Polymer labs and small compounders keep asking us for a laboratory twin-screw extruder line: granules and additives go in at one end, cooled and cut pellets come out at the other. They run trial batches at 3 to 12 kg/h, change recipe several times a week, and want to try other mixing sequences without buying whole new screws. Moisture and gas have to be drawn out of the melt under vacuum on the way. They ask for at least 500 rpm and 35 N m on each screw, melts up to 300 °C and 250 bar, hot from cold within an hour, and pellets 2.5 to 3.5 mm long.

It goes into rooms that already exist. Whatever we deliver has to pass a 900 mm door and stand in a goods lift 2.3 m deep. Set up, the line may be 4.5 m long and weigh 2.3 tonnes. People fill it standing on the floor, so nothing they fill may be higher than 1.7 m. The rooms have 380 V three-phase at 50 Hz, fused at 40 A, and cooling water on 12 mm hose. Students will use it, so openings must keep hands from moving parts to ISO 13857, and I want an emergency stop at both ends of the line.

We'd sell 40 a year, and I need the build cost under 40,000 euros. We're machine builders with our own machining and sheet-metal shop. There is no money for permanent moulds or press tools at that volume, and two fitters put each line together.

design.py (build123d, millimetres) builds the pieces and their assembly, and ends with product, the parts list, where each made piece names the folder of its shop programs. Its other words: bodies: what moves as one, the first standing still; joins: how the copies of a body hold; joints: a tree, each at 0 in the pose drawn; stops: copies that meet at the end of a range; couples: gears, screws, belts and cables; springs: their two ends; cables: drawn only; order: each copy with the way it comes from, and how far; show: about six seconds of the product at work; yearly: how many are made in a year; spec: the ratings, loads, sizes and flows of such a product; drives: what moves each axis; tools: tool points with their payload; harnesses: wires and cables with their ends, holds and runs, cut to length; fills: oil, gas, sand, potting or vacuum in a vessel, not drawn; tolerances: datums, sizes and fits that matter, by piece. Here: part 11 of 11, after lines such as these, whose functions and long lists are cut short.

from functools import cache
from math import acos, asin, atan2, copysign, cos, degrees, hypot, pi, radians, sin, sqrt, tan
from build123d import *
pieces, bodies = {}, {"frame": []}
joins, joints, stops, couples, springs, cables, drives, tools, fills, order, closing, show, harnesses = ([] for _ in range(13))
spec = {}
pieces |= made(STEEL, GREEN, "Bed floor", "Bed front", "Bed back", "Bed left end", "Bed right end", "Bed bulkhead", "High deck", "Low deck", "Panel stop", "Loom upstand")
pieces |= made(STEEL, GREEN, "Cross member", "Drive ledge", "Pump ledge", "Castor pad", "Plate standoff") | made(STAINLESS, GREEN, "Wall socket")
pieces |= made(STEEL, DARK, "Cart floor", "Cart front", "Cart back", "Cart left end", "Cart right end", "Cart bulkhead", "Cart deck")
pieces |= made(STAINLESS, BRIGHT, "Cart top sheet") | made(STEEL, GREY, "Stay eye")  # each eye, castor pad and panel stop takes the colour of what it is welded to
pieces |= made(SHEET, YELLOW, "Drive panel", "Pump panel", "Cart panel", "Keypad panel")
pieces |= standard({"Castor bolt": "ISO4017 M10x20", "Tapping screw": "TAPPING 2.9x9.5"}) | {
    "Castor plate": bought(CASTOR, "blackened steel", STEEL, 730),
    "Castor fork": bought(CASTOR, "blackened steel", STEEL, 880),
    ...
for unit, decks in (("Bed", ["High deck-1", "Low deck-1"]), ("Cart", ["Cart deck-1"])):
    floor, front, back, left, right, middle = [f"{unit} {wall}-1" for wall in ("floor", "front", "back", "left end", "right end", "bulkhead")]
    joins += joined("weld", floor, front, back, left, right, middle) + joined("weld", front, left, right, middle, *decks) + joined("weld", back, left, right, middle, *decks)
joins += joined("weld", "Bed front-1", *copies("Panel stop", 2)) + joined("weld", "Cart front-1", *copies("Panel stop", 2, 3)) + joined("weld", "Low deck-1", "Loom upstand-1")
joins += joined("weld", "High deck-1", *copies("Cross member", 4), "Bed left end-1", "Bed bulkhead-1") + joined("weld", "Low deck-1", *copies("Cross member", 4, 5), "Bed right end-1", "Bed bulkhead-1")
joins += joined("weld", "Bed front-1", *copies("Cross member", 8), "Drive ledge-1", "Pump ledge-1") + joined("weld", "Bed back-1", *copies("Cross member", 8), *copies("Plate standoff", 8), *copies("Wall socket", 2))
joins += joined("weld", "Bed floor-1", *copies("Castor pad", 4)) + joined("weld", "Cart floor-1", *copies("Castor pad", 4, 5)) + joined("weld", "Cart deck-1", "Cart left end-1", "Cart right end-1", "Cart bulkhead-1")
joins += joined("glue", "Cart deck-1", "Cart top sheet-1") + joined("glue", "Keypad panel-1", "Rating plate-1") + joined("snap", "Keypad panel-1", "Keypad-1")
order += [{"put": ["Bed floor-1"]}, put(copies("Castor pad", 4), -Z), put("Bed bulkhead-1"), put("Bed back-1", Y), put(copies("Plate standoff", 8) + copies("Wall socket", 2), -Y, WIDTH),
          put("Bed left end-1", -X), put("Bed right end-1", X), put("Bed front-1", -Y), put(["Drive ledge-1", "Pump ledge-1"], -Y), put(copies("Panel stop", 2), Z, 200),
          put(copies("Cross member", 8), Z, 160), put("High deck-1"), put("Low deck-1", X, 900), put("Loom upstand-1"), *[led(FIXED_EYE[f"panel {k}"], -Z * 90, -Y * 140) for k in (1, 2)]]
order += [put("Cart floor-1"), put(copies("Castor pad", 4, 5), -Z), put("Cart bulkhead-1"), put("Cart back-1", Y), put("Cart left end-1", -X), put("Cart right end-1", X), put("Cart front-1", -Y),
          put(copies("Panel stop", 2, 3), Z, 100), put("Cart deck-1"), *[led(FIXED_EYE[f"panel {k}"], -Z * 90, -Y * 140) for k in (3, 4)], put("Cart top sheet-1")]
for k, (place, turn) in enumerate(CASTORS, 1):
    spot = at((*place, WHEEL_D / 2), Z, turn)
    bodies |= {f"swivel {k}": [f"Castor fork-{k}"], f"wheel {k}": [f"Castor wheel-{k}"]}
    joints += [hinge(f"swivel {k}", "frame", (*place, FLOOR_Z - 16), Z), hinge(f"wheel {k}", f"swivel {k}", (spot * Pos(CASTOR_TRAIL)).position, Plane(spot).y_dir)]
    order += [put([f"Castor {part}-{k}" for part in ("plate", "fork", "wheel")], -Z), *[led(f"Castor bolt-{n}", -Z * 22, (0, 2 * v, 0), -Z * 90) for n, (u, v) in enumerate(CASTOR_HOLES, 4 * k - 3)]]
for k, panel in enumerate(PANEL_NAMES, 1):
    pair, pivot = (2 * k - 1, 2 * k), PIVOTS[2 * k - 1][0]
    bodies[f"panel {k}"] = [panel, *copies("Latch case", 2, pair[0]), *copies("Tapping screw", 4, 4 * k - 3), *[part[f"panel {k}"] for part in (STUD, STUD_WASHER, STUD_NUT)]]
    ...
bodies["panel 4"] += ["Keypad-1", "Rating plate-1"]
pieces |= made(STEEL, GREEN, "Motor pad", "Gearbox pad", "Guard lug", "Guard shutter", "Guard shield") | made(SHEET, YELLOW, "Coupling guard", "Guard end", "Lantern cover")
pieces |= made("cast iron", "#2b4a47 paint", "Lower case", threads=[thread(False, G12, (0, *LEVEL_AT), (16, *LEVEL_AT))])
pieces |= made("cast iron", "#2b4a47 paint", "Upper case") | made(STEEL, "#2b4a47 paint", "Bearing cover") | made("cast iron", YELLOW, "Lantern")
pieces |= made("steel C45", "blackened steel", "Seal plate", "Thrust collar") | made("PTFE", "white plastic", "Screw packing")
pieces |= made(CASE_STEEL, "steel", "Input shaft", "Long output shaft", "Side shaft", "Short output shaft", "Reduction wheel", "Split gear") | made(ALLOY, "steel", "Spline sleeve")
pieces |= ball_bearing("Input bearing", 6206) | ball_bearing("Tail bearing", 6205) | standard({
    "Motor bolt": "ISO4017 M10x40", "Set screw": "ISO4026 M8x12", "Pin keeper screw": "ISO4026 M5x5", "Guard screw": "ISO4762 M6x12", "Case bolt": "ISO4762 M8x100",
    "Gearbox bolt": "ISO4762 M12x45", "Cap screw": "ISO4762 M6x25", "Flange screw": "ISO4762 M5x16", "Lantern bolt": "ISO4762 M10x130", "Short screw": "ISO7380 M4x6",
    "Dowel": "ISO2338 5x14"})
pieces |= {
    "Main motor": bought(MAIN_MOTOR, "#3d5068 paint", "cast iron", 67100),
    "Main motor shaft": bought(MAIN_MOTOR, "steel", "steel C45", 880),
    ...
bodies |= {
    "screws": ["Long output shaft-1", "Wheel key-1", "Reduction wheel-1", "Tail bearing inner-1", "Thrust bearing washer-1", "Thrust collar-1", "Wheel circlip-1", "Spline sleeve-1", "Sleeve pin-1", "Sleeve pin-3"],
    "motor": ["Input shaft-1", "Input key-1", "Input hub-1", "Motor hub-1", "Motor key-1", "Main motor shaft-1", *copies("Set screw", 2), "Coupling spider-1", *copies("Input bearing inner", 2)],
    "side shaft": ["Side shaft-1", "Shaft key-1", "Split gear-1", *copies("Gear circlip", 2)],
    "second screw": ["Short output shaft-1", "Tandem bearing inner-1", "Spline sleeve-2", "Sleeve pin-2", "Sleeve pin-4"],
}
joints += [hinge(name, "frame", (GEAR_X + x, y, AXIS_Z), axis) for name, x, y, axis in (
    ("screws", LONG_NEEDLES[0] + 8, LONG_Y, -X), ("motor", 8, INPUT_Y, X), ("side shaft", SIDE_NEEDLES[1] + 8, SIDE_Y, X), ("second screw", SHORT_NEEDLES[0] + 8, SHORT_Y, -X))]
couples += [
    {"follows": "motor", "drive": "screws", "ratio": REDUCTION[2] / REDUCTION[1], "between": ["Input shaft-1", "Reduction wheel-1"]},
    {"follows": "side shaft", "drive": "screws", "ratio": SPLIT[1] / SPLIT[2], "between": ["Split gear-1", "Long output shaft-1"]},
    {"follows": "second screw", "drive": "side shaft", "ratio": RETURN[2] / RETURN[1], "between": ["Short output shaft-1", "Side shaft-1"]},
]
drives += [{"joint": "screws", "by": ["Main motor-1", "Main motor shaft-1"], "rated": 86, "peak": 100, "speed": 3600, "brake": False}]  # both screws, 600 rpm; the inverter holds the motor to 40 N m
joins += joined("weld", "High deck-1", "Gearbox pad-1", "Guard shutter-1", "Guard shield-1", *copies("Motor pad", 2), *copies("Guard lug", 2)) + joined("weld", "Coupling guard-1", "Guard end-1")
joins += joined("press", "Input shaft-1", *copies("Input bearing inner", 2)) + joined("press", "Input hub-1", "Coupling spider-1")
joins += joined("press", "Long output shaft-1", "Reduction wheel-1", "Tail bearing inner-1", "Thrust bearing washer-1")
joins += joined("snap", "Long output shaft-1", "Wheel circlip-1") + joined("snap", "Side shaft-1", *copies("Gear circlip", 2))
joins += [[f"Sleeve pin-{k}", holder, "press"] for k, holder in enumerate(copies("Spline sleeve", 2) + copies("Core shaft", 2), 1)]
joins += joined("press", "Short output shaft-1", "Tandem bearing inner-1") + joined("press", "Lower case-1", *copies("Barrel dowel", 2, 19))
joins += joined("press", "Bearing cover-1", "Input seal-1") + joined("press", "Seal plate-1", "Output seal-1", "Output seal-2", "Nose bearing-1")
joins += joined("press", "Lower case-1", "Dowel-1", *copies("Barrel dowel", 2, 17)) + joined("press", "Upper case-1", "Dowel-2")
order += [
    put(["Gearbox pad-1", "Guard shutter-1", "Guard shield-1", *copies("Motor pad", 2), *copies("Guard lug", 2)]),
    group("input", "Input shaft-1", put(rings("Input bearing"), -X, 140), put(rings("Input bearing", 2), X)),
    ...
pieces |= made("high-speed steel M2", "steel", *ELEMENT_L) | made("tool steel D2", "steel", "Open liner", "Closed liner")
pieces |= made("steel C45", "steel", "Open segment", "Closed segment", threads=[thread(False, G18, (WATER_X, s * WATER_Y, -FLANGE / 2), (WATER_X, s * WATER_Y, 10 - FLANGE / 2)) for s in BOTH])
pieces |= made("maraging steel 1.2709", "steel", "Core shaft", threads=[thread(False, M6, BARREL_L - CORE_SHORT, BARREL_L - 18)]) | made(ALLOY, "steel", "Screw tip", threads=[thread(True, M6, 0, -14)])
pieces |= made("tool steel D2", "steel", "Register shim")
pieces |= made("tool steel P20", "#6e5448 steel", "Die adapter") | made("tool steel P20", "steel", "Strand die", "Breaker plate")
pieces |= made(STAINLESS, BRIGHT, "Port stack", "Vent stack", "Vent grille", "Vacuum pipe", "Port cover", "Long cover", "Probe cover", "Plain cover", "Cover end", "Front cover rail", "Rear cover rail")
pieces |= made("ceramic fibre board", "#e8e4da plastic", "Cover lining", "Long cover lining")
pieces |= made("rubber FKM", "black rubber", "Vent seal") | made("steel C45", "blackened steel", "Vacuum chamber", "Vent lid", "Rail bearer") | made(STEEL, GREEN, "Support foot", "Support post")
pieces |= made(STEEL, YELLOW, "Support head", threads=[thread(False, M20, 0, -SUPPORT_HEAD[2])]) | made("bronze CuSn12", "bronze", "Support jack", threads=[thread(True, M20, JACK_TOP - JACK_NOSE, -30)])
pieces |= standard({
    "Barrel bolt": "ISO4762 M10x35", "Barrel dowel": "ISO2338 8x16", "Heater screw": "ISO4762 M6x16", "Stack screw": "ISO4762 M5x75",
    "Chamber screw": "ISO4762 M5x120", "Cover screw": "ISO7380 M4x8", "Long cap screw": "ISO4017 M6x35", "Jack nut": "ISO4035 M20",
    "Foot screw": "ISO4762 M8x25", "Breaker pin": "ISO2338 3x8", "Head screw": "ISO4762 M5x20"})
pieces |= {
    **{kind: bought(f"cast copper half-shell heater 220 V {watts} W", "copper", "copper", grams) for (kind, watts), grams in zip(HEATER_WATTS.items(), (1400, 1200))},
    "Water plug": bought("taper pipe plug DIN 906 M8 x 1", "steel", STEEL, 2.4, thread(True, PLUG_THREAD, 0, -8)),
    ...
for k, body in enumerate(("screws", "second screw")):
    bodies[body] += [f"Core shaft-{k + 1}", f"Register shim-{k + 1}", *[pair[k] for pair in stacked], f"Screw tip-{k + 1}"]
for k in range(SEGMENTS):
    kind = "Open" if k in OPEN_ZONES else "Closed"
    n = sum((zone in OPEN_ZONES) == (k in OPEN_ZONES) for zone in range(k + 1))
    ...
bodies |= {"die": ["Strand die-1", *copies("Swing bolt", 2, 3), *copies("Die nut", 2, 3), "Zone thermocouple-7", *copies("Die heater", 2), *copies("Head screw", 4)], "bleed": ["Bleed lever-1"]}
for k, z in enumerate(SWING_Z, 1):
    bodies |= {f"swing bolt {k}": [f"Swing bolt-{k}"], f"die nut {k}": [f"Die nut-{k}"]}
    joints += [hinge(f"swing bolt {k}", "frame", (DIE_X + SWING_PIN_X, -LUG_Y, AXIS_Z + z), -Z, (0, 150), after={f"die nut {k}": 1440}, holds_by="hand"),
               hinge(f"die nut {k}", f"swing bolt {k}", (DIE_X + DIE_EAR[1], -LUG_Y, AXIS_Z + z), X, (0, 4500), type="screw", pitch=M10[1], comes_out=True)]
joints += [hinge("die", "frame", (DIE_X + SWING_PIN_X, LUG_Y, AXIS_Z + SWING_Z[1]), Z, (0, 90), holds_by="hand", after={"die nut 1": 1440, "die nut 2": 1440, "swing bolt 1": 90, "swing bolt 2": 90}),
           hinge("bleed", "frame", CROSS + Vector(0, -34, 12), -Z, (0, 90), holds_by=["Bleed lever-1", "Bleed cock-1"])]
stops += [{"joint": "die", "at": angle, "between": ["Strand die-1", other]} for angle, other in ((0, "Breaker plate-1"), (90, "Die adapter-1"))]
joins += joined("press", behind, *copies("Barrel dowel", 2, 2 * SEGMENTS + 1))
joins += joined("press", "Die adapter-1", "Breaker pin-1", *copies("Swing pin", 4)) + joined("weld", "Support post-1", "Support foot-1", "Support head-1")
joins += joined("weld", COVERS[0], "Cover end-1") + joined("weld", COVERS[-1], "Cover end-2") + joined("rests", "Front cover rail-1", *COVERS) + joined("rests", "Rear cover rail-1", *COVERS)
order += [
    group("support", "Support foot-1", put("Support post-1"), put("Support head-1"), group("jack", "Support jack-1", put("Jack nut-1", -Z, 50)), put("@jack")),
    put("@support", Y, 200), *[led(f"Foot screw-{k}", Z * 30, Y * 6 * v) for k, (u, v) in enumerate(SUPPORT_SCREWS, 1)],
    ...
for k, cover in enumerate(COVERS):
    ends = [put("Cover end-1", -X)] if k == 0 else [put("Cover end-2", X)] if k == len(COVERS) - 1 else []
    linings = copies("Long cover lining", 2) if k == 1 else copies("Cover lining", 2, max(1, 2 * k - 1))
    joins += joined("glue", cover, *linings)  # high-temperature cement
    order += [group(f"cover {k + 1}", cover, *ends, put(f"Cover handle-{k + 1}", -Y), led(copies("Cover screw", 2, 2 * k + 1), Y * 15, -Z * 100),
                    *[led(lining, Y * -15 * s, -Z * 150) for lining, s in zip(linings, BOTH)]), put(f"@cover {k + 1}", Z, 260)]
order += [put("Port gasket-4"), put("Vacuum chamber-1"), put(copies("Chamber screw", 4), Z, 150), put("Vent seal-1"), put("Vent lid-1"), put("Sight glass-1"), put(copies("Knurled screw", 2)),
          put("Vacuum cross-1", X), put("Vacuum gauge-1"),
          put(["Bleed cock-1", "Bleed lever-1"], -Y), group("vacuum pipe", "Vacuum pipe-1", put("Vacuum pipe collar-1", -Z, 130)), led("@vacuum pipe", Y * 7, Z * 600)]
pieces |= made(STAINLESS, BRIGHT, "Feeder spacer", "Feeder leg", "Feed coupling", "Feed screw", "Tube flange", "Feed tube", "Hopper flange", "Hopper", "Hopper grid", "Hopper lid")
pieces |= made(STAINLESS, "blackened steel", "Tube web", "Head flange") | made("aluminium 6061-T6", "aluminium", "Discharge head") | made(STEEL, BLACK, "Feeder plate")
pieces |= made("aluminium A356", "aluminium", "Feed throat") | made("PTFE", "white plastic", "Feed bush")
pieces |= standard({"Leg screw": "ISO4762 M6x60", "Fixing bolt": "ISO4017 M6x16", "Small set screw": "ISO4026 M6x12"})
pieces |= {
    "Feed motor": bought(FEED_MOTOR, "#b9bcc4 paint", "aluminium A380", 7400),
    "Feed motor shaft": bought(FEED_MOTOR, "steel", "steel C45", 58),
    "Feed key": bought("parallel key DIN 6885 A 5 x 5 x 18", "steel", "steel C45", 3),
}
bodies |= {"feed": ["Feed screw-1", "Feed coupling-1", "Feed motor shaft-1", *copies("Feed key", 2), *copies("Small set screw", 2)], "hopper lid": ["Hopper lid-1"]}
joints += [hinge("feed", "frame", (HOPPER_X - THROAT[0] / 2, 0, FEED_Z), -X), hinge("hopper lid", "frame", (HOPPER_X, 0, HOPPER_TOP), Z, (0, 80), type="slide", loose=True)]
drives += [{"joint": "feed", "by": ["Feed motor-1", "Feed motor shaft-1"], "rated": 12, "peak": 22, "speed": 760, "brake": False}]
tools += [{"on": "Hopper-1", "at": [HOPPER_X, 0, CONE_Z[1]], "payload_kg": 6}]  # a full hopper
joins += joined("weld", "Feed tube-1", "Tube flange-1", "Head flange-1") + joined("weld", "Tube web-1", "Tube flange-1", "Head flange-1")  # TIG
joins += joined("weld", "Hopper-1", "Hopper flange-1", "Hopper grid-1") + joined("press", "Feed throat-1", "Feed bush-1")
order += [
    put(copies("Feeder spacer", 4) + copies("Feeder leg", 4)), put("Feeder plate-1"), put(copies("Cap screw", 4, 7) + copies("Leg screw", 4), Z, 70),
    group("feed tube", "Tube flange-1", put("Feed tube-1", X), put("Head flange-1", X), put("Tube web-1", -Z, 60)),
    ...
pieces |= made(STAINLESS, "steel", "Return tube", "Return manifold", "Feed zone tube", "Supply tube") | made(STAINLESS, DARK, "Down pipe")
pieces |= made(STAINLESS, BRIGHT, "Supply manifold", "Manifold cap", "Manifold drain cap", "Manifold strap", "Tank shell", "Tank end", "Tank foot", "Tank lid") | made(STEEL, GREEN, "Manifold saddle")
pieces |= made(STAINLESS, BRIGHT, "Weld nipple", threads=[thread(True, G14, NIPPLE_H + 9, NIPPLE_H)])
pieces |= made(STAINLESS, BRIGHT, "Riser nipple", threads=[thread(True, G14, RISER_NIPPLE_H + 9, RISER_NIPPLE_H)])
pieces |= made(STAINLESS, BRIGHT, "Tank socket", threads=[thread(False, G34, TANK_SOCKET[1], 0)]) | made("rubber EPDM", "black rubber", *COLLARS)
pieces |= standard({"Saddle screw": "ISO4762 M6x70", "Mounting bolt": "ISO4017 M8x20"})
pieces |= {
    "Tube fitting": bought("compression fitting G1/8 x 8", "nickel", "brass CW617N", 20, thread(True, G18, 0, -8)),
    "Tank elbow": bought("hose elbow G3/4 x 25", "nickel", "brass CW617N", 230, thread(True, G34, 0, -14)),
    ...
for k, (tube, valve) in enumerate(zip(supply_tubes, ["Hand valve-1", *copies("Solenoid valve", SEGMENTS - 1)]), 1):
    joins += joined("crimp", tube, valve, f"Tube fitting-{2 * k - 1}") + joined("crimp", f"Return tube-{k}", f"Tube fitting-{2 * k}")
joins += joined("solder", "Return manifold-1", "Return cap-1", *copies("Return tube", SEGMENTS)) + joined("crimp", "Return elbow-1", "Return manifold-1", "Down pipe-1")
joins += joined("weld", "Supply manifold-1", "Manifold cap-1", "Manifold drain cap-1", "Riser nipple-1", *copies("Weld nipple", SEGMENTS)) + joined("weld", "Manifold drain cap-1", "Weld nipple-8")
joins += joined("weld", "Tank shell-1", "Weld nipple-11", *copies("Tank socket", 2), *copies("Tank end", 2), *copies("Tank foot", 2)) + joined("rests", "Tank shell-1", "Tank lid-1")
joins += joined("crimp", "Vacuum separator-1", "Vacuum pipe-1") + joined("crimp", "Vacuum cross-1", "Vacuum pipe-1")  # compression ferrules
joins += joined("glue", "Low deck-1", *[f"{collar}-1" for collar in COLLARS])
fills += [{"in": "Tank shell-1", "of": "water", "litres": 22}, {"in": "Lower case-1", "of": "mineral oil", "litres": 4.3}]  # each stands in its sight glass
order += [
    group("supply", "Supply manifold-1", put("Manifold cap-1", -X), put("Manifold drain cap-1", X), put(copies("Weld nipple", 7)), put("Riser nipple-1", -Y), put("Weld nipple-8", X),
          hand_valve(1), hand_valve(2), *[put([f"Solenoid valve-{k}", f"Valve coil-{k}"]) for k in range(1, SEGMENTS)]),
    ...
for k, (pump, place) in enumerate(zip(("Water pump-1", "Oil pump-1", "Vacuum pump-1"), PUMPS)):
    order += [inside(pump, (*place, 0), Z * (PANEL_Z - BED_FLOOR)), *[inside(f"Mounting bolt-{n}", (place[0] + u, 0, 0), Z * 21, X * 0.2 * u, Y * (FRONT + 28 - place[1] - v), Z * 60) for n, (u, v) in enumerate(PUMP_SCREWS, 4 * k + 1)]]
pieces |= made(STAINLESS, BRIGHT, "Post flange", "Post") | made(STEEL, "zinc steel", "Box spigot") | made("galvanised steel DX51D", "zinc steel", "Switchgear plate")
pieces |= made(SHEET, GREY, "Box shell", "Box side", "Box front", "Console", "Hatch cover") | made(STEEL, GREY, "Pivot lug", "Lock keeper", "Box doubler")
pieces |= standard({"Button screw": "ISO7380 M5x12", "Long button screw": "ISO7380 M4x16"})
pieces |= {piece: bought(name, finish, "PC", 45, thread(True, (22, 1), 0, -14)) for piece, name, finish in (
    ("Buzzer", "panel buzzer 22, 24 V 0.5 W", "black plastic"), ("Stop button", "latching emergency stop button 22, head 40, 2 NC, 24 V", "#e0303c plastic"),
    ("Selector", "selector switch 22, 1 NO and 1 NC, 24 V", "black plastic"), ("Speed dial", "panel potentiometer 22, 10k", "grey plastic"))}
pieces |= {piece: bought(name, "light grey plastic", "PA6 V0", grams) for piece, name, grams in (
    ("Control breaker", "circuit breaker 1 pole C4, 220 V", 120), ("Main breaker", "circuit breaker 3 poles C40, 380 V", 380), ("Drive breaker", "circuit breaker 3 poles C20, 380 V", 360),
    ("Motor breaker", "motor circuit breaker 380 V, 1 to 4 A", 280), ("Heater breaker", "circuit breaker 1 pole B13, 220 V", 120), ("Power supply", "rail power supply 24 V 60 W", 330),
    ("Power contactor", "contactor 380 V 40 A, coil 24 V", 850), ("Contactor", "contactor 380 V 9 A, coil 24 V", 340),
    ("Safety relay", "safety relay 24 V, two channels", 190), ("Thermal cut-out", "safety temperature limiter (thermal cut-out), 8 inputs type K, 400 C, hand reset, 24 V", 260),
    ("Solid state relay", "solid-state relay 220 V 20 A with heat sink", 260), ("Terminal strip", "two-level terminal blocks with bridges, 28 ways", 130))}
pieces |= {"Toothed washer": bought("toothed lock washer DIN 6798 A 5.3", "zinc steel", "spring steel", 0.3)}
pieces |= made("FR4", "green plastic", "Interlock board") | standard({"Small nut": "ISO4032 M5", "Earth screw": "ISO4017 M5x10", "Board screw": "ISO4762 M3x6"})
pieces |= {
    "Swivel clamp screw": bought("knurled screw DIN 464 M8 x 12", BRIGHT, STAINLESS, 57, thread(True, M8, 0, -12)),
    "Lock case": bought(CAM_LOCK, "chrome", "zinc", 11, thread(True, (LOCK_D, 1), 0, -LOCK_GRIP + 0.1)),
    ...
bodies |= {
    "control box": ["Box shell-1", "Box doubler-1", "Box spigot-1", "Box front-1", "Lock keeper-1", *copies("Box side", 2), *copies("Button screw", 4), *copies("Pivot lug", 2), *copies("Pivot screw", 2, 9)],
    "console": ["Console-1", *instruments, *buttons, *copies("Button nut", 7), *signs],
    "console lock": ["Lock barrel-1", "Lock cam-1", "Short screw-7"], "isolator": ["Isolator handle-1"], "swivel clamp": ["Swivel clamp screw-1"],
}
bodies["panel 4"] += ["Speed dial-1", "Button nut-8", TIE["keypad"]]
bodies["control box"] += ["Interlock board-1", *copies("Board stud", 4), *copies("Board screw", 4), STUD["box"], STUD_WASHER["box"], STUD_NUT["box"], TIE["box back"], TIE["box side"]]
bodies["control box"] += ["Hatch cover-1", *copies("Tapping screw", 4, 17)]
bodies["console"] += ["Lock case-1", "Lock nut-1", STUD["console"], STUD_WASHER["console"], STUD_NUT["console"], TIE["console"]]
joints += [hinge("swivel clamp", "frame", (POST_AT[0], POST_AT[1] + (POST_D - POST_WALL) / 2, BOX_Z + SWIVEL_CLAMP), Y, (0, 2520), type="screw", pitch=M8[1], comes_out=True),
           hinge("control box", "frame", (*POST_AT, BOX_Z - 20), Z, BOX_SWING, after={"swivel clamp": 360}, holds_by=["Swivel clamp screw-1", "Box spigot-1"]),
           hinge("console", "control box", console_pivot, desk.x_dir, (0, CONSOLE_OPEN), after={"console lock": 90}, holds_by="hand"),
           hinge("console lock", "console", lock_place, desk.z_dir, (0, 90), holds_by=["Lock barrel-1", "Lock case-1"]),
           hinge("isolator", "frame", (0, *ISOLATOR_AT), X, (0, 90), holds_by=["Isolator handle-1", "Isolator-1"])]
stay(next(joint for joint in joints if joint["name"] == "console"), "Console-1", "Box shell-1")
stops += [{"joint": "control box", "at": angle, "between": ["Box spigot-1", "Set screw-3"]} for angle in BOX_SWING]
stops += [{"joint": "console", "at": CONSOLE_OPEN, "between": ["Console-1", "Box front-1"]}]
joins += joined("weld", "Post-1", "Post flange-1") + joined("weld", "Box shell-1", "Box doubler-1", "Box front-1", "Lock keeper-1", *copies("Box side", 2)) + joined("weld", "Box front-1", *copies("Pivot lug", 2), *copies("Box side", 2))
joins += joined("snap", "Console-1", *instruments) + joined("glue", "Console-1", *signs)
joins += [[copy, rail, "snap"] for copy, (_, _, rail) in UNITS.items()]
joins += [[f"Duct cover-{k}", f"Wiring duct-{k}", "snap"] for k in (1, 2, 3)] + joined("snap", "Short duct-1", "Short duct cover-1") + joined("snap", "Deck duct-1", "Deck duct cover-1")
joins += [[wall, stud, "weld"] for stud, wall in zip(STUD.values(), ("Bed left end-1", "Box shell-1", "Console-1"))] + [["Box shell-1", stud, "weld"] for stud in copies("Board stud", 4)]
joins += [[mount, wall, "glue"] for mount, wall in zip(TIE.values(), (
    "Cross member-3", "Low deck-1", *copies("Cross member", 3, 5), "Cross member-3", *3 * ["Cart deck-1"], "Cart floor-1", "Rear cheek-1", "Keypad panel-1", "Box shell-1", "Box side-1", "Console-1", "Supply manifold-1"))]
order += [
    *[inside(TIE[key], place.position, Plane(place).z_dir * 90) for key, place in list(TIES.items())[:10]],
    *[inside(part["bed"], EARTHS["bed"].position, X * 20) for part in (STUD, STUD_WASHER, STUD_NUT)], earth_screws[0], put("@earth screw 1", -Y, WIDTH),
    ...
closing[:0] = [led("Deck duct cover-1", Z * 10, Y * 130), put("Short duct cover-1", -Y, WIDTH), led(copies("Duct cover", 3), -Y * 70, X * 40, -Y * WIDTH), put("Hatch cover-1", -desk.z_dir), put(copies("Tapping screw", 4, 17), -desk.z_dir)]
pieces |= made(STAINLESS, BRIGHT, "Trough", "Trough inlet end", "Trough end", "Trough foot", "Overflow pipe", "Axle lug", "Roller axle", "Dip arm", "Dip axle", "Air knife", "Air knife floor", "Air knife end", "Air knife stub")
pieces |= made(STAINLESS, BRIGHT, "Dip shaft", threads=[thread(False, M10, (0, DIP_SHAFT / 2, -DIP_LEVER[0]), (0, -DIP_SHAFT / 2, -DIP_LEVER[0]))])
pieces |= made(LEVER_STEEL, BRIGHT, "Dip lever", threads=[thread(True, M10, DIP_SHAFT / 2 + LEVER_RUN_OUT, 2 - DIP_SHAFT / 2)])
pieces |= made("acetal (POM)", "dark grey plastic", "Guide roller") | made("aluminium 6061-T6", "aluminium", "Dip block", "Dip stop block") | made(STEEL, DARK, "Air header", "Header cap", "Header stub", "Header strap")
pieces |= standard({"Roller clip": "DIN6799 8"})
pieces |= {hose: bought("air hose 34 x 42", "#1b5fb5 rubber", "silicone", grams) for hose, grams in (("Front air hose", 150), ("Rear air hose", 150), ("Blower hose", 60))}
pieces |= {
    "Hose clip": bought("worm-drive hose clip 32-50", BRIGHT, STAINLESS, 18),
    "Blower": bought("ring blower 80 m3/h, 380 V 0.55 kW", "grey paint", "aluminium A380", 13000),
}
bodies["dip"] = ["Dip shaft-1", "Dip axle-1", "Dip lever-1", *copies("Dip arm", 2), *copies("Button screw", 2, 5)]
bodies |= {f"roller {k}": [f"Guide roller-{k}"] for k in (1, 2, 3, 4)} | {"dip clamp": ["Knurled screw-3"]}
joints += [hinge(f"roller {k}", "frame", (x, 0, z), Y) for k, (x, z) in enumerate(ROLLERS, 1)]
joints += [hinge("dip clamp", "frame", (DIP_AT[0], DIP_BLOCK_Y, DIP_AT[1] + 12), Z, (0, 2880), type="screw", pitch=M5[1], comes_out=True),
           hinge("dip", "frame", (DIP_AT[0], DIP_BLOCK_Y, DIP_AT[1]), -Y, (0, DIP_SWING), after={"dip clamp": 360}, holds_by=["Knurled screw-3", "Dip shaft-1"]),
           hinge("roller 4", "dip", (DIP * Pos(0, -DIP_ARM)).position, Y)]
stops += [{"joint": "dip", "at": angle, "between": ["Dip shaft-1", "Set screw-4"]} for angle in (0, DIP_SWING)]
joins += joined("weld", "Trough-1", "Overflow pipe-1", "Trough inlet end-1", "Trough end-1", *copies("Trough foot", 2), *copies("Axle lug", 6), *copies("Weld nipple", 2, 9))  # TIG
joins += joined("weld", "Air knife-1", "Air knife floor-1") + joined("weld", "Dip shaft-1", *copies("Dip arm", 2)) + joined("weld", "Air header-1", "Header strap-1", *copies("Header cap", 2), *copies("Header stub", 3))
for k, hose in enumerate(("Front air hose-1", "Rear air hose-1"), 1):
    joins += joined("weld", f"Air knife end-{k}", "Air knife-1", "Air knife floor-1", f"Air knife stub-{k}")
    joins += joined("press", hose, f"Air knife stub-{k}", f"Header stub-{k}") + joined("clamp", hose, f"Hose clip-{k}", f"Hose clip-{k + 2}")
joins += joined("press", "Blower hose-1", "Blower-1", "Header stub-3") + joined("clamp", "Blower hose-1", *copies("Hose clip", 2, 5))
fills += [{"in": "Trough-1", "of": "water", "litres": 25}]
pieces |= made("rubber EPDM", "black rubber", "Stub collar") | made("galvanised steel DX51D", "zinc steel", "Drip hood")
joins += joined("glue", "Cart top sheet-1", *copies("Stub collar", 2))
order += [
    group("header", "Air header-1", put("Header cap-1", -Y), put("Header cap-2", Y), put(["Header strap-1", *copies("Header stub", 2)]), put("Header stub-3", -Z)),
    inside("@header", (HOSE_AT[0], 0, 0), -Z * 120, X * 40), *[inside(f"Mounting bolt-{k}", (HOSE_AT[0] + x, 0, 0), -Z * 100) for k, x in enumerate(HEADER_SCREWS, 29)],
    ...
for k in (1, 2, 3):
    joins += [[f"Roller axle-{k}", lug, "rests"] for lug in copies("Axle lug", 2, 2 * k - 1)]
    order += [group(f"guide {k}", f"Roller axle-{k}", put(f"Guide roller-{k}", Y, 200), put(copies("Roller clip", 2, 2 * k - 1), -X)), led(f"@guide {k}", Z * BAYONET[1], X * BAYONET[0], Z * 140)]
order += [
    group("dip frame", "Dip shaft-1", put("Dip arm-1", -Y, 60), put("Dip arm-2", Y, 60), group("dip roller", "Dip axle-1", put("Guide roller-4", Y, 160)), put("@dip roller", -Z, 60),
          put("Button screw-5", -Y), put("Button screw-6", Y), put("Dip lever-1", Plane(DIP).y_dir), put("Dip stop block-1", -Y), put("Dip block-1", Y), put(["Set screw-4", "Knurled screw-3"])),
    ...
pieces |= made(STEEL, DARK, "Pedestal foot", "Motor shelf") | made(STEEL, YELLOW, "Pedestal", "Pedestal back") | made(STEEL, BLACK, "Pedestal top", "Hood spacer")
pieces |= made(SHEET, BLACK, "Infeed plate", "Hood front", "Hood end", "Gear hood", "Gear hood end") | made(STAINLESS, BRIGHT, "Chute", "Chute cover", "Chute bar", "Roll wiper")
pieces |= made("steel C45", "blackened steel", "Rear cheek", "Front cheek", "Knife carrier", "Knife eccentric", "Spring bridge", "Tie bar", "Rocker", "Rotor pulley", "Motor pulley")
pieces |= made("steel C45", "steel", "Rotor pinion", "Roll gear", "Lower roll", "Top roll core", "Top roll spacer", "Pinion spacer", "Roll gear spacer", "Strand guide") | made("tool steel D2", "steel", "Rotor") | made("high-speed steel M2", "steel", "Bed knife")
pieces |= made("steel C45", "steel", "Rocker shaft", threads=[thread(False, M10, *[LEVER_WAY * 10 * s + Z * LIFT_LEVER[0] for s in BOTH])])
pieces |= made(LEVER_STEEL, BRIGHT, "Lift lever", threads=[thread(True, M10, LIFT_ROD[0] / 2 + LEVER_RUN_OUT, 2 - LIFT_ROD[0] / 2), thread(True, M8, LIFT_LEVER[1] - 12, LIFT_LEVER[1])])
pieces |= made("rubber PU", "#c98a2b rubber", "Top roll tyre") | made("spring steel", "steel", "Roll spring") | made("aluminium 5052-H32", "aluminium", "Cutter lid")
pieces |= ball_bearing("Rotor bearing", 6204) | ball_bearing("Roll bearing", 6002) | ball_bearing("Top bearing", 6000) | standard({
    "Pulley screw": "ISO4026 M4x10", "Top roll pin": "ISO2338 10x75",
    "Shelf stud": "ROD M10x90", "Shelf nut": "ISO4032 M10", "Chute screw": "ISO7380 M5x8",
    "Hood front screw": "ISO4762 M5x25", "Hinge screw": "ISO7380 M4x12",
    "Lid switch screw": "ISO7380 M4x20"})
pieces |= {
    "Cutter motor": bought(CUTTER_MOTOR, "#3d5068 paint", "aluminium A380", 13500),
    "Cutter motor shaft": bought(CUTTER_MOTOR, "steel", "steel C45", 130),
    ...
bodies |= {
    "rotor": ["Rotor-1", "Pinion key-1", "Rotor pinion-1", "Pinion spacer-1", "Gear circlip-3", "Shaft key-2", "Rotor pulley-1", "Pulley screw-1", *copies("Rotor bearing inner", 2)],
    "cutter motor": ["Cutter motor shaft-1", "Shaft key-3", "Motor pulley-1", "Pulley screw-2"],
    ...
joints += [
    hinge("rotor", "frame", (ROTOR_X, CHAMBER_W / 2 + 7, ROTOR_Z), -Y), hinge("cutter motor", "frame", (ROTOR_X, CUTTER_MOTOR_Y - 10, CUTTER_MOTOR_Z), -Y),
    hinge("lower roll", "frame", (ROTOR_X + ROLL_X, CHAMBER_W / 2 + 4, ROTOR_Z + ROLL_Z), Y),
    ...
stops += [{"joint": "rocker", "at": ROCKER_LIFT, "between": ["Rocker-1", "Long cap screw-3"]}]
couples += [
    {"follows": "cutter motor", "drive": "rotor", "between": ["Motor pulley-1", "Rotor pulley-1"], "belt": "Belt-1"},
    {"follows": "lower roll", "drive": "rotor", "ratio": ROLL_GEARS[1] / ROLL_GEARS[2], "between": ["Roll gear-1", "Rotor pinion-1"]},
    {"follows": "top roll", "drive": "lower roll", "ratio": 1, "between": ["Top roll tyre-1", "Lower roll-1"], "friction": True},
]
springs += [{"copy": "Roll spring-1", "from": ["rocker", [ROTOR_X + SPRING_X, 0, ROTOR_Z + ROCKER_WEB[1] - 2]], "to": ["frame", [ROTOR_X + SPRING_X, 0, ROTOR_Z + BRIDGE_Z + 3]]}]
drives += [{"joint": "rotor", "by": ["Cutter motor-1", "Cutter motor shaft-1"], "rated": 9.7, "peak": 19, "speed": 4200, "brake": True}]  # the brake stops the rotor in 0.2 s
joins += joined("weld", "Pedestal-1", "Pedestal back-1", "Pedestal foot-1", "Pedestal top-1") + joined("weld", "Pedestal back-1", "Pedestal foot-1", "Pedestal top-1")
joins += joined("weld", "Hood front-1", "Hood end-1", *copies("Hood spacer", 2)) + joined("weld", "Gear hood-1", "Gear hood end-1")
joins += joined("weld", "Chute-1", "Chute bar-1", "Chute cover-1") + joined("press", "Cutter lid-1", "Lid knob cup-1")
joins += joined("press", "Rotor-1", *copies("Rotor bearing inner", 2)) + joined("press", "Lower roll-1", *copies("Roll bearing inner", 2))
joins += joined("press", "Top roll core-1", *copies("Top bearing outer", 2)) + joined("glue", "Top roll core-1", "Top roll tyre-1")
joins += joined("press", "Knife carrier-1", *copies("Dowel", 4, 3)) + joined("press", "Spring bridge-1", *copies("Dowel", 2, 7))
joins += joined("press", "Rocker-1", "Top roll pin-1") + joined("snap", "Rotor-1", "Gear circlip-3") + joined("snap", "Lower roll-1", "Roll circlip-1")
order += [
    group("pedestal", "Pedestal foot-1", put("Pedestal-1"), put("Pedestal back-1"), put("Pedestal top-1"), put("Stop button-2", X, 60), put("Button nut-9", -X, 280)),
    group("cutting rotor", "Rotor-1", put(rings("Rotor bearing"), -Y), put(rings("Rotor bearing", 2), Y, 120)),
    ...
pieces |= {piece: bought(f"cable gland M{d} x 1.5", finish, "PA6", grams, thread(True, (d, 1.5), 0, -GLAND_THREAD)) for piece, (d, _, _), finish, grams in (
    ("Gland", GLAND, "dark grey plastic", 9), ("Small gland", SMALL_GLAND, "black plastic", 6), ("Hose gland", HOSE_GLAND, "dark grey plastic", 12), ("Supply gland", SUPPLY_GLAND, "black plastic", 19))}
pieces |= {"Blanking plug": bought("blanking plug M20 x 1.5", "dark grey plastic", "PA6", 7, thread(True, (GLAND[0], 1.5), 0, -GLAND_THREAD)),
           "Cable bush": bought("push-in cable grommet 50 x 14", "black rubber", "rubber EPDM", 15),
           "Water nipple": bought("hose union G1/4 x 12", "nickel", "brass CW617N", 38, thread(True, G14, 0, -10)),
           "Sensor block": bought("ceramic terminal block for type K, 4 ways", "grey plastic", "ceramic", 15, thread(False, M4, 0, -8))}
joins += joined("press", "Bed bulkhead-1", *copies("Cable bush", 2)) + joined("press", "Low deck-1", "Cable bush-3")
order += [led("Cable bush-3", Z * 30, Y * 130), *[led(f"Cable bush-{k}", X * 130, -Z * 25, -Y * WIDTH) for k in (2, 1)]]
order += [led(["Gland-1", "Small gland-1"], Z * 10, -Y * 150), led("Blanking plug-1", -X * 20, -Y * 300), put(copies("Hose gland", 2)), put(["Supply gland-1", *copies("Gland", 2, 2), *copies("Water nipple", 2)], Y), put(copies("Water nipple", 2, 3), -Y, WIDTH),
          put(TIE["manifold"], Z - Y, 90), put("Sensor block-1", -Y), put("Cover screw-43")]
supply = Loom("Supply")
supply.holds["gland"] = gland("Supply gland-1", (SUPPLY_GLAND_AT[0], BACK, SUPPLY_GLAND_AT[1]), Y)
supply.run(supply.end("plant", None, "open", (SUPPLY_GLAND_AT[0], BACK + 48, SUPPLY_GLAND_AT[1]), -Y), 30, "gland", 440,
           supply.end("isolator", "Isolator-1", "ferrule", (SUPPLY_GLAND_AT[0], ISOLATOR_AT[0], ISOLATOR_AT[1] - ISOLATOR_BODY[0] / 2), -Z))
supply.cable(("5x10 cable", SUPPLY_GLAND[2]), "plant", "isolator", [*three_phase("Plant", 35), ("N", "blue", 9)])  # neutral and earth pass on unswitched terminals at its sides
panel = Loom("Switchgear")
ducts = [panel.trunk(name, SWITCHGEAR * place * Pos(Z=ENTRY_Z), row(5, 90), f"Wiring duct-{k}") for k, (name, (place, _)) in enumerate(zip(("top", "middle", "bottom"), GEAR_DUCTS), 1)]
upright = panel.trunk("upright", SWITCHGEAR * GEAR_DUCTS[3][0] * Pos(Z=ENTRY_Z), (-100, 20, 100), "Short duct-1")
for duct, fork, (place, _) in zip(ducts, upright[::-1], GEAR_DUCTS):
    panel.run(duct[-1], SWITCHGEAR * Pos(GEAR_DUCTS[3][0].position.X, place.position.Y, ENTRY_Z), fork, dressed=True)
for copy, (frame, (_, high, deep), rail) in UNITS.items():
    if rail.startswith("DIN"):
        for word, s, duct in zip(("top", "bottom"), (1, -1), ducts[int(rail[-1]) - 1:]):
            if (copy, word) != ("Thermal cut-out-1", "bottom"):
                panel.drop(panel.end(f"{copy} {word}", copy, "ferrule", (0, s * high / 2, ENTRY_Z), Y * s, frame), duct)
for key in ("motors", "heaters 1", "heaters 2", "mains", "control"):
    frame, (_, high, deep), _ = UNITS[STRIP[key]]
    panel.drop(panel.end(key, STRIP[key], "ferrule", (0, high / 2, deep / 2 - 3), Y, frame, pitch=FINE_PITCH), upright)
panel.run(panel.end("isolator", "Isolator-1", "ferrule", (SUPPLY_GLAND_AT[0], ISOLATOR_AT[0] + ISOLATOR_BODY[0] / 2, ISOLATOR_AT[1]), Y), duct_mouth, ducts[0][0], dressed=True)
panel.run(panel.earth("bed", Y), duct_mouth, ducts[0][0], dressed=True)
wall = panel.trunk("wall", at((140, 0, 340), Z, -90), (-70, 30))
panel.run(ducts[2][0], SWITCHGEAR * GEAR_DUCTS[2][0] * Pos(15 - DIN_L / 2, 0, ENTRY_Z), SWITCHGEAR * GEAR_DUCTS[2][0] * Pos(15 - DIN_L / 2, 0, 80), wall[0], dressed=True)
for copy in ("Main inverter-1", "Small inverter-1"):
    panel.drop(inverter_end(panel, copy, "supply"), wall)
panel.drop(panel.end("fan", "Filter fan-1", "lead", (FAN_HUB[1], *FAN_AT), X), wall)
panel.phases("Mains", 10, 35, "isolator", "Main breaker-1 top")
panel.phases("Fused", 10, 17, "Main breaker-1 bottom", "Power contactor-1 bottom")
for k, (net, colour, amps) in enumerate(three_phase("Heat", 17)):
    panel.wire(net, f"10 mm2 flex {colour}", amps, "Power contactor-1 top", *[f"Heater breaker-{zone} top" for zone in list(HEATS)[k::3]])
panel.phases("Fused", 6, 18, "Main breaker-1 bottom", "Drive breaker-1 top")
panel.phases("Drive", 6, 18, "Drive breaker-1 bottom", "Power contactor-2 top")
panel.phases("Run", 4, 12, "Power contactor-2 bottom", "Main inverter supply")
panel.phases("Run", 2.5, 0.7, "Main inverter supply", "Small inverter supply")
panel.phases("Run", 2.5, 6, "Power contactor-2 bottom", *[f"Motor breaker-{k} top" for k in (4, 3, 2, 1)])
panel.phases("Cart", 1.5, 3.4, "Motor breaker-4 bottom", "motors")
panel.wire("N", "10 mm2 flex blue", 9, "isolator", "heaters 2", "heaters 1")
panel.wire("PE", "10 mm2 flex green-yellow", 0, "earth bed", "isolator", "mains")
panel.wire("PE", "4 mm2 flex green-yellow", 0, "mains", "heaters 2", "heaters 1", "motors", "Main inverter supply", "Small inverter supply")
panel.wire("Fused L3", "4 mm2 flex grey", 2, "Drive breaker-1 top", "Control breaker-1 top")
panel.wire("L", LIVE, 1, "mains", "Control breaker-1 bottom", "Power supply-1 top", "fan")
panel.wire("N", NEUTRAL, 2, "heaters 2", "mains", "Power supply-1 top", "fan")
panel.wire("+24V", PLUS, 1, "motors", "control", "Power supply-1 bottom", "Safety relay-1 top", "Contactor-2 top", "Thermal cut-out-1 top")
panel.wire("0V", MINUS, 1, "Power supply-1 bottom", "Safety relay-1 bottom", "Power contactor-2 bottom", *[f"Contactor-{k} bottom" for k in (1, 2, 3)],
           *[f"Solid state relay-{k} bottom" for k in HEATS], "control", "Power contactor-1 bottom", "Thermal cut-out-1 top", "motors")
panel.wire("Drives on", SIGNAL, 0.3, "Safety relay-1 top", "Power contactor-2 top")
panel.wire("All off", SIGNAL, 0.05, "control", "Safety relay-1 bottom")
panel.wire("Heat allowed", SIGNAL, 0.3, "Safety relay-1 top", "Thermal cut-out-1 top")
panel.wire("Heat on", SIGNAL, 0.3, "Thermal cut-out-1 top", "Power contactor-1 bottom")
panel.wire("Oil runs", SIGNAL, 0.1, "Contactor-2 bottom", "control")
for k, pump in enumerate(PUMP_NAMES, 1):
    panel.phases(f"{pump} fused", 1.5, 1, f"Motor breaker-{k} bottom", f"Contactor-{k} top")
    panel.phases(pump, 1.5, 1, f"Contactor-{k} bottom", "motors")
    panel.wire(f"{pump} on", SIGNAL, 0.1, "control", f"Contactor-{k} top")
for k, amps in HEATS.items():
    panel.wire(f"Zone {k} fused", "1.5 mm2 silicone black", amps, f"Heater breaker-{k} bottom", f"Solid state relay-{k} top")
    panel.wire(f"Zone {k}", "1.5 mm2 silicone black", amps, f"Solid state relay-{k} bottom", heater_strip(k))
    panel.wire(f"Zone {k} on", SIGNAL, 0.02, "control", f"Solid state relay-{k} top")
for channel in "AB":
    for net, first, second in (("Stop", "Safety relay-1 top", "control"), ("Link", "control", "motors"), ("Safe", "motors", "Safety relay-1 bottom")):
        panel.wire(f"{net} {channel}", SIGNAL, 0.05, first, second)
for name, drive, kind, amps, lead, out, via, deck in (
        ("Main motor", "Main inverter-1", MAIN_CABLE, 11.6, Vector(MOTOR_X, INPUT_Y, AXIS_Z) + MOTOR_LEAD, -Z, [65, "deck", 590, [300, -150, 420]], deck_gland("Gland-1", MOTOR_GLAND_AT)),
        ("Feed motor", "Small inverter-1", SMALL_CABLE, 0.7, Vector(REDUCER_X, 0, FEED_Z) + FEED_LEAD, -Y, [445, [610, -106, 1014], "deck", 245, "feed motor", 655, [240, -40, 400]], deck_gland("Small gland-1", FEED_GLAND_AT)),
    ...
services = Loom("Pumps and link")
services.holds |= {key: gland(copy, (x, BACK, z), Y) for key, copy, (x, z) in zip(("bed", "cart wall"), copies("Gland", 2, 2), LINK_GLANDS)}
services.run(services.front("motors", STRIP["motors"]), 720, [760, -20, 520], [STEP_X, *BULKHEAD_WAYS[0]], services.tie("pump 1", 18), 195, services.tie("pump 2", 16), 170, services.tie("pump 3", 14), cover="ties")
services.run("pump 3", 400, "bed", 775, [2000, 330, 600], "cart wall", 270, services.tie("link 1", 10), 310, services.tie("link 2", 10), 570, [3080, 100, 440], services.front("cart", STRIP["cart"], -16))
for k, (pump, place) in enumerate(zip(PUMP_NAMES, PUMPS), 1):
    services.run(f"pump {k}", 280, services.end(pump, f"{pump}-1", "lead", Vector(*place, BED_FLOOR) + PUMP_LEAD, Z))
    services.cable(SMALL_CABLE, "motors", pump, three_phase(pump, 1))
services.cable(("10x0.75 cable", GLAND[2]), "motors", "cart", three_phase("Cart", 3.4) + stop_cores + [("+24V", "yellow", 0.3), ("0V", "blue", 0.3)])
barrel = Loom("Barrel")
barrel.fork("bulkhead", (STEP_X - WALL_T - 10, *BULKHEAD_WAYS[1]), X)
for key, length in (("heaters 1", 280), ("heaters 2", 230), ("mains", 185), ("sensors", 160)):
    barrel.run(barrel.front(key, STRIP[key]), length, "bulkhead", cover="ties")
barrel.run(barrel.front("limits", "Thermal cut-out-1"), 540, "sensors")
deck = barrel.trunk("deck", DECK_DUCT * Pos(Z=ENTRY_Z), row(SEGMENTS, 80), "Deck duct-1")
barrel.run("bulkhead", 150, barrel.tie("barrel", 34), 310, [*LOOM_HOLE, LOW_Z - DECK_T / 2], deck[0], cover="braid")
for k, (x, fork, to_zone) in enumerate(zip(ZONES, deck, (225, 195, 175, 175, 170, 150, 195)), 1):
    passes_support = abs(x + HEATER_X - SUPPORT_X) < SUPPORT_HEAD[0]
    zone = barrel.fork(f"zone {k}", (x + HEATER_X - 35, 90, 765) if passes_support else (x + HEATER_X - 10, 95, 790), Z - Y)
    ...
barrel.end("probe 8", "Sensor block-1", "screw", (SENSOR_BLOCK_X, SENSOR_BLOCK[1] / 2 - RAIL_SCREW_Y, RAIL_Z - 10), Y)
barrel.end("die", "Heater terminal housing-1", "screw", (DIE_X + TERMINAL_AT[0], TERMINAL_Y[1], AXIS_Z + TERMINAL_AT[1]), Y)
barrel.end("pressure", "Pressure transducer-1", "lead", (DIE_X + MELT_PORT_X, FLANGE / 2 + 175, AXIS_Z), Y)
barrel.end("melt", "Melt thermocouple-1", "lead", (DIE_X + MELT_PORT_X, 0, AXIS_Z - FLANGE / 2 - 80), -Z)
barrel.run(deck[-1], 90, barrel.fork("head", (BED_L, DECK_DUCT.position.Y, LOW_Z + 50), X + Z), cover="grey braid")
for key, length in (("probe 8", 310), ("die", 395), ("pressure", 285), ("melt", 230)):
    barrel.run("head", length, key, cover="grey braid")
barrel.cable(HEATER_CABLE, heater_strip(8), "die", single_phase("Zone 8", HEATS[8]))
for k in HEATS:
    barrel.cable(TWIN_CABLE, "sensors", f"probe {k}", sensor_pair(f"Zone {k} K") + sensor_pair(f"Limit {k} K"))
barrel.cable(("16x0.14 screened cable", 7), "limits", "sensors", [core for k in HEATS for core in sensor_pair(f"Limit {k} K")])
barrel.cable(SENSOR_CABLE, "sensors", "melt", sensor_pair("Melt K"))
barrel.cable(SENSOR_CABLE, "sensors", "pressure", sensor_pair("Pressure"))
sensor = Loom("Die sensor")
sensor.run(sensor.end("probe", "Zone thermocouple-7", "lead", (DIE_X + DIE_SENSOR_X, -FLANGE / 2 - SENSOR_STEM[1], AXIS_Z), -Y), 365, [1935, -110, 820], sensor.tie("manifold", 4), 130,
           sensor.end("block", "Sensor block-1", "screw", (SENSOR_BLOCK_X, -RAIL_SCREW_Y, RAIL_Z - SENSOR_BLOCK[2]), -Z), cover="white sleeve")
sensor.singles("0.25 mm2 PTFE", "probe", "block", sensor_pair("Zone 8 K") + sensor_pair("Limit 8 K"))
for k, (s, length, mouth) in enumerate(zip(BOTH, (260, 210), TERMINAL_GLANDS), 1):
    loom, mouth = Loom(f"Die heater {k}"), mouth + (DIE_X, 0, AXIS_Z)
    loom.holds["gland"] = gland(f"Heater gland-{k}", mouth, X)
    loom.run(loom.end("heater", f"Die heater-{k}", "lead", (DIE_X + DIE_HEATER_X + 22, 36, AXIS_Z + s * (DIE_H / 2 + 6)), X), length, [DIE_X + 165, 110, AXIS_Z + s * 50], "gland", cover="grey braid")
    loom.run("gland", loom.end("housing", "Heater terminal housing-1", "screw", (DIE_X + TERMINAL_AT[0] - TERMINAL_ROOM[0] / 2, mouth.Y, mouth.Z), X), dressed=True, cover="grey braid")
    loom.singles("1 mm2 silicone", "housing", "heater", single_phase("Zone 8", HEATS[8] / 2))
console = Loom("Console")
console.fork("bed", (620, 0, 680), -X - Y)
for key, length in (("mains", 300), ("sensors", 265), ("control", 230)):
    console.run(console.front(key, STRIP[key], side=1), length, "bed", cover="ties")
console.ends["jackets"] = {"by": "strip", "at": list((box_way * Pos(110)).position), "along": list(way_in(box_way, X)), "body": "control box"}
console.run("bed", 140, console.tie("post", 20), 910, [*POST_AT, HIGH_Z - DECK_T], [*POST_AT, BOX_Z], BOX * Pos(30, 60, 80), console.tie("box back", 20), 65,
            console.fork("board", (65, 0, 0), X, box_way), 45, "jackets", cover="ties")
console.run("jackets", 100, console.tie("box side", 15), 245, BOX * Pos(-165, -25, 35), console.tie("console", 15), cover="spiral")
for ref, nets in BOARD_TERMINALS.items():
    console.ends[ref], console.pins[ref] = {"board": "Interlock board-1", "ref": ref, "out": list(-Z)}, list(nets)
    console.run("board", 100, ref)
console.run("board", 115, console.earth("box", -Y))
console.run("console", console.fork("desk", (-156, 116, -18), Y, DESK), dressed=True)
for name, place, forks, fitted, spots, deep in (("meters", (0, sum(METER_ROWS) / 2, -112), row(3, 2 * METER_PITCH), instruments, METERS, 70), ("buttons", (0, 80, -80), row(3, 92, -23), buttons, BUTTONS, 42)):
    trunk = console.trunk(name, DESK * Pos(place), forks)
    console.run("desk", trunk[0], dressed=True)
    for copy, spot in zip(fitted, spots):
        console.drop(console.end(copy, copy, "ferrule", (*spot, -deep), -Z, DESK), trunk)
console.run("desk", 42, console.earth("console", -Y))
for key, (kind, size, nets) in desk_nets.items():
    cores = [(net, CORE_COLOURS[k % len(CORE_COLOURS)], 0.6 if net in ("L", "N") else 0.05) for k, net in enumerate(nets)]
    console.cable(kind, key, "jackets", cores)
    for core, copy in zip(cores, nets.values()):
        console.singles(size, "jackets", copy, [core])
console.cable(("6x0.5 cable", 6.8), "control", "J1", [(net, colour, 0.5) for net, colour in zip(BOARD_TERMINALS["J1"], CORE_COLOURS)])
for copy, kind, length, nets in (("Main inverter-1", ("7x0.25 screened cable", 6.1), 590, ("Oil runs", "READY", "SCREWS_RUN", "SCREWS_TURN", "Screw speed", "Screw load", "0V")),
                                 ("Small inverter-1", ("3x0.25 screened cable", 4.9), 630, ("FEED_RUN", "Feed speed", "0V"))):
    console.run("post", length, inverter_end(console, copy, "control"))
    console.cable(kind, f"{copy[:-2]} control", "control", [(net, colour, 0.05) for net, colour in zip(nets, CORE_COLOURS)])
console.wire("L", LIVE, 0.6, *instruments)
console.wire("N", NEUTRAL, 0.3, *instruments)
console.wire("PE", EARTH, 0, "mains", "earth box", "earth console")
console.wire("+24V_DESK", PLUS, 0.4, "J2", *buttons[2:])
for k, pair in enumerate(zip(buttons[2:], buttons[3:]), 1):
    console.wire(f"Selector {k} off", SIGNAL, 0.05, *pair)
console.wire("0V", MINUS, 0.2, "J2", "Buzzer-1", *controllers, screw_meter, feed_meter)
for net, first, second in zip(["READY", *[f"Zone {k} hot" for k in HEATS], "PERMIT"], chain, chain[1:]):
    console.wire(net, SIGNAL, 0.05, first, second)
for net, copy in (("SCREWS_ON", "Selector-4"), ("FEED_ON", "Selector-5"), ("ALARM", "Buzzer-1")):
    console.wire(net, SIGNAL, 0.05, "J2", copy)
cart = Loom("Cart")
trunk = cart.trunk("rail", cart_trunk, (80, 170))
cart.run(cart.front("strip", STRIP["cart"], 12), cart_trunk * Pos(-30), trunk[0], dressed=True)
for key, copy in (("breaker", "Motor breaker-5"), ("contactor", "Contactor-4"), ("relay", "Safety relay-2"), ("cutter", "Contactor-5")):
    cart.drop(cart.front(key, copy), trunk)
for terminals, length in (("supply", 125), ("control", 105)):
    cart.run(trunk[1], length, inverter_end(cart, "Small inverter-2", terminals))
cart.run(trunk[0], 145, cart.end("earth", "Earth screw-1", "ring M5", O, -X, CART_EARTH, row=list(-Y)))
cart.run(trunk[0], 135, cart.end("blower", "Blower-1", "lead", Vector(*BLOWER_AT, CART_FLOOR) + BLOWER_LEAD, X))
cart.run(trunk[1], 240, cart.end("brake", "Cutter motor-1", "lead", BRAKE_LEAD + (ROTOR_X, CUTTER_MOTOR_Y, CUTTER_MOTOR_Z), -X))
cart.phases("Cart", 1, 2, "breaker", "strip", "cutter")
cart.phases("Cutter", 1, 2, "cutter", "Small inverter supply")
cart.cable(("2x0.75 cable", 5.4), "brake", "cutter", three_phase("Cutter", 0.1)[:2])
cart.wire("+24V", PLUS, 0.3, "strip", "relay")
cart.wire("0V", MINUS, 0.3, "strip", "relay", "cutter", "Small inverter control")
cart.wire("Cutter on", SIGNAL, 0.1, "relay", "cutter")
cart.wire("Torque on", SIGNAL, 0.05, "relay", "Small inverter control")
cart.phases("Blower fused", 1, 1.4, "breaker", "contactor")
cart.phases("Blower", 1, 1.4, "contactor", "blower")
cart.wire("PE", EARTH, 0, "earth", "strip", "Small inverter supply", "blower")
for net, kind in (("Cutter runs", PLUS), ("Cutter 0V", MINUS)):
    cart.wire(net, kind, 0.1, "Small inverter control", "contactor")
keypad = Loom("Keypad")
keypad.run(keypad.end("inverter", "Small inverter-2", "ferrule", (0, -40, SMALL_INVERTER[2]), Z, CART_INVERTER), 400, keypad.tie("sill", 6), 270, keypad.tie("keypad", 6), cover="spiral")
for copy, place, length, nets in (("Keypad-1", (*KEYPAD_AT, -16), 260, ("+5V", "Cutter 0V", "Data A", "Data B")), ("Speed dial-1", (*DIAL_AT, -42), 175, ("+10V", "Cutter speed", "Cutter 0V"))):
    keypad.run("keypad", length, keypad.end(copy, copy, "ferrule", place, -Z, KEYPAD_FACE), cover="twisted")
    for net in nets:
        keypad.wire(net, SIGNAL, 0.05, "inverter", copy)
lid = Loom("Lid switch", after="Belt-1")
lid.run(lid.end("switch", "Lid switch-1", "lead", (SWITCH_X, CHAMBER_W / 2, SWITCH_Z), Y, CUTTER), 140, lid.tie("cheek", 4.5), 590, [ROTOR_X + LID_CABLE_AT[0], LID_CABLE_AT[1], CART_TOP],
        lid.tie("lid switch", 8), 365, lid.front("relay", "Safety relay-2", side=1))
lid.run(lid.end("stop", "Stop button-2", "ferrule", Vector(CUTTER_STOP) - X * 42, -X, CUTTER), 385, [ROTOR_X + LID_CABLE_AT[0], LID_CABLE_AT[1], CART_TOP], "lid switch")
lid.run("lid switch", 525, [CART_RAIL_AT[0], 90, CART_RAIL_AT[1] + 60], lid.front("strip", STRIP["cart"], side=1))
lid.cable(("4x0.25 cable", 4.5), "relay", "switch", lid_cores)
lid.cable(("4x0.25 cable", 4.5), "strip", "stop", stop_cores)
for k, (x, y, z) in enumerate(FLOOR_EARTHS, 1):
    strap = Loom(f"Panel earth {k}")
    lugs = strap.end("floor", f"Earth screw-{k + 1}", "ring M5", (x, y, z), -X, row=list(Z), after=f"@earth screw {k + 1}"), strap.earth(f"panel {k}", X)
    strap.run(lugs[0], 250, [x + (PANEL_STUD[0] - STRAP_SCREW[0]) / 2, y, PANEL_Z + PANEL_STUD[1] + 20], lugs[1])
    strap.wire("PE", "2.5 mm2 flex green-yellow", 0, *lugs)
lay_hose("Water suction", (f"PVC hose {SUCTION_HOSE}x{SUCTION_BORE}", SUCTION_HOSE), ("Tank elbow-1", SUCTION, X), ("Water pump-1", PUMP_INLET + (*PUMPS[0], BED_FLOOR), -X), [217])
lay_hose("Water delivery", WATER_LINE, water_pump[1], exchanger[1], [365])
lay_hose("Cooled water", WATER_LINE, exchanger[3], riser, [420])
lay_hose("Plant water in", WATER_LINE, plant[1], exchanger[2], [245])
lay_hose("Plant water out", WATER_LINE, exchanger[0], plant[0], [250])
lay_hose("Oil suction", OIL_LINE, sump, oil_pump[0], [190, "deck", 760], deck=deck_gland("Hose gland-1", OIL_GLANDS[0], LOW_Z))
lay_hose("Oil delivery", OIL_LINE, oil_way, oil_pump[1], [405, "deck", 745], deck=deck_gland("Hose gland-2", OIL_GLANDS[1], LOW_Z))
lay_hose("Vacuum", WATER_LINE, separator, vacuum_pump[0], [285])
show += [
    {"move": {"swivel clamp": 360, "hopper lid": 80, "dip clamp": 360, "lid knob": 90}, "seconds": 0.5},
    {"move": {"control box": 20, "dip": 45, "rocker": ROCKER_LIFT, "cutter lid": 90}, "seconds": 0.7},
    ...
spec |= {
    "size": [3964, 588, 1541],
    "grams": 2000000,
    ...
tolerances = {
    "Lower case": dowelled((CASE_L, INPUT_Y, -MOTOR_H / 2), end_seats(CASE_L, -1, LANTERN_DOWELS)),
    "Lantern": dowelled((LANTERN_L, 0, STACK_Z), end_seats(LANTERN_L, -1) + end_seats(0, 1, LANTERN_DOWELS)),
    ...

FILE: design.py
product = {
    "name": "Laboratory twin-screw extruder line",
    "yearly": 40,
    "pieces": pieces,
    "bodies": bodies,
    "joins": joins,
    "joints": joints,
    "stops": stops,
    "couples": couples,
    "springs": springs,
    "cables": cables,
    "drives": drives,
    "tools": tools,
    "fills": fills,
    "harnesses": harnesses,
    "order": order + closing,
    "show": show,
    "spec": spec,
    "tolerances": tolerances,
}
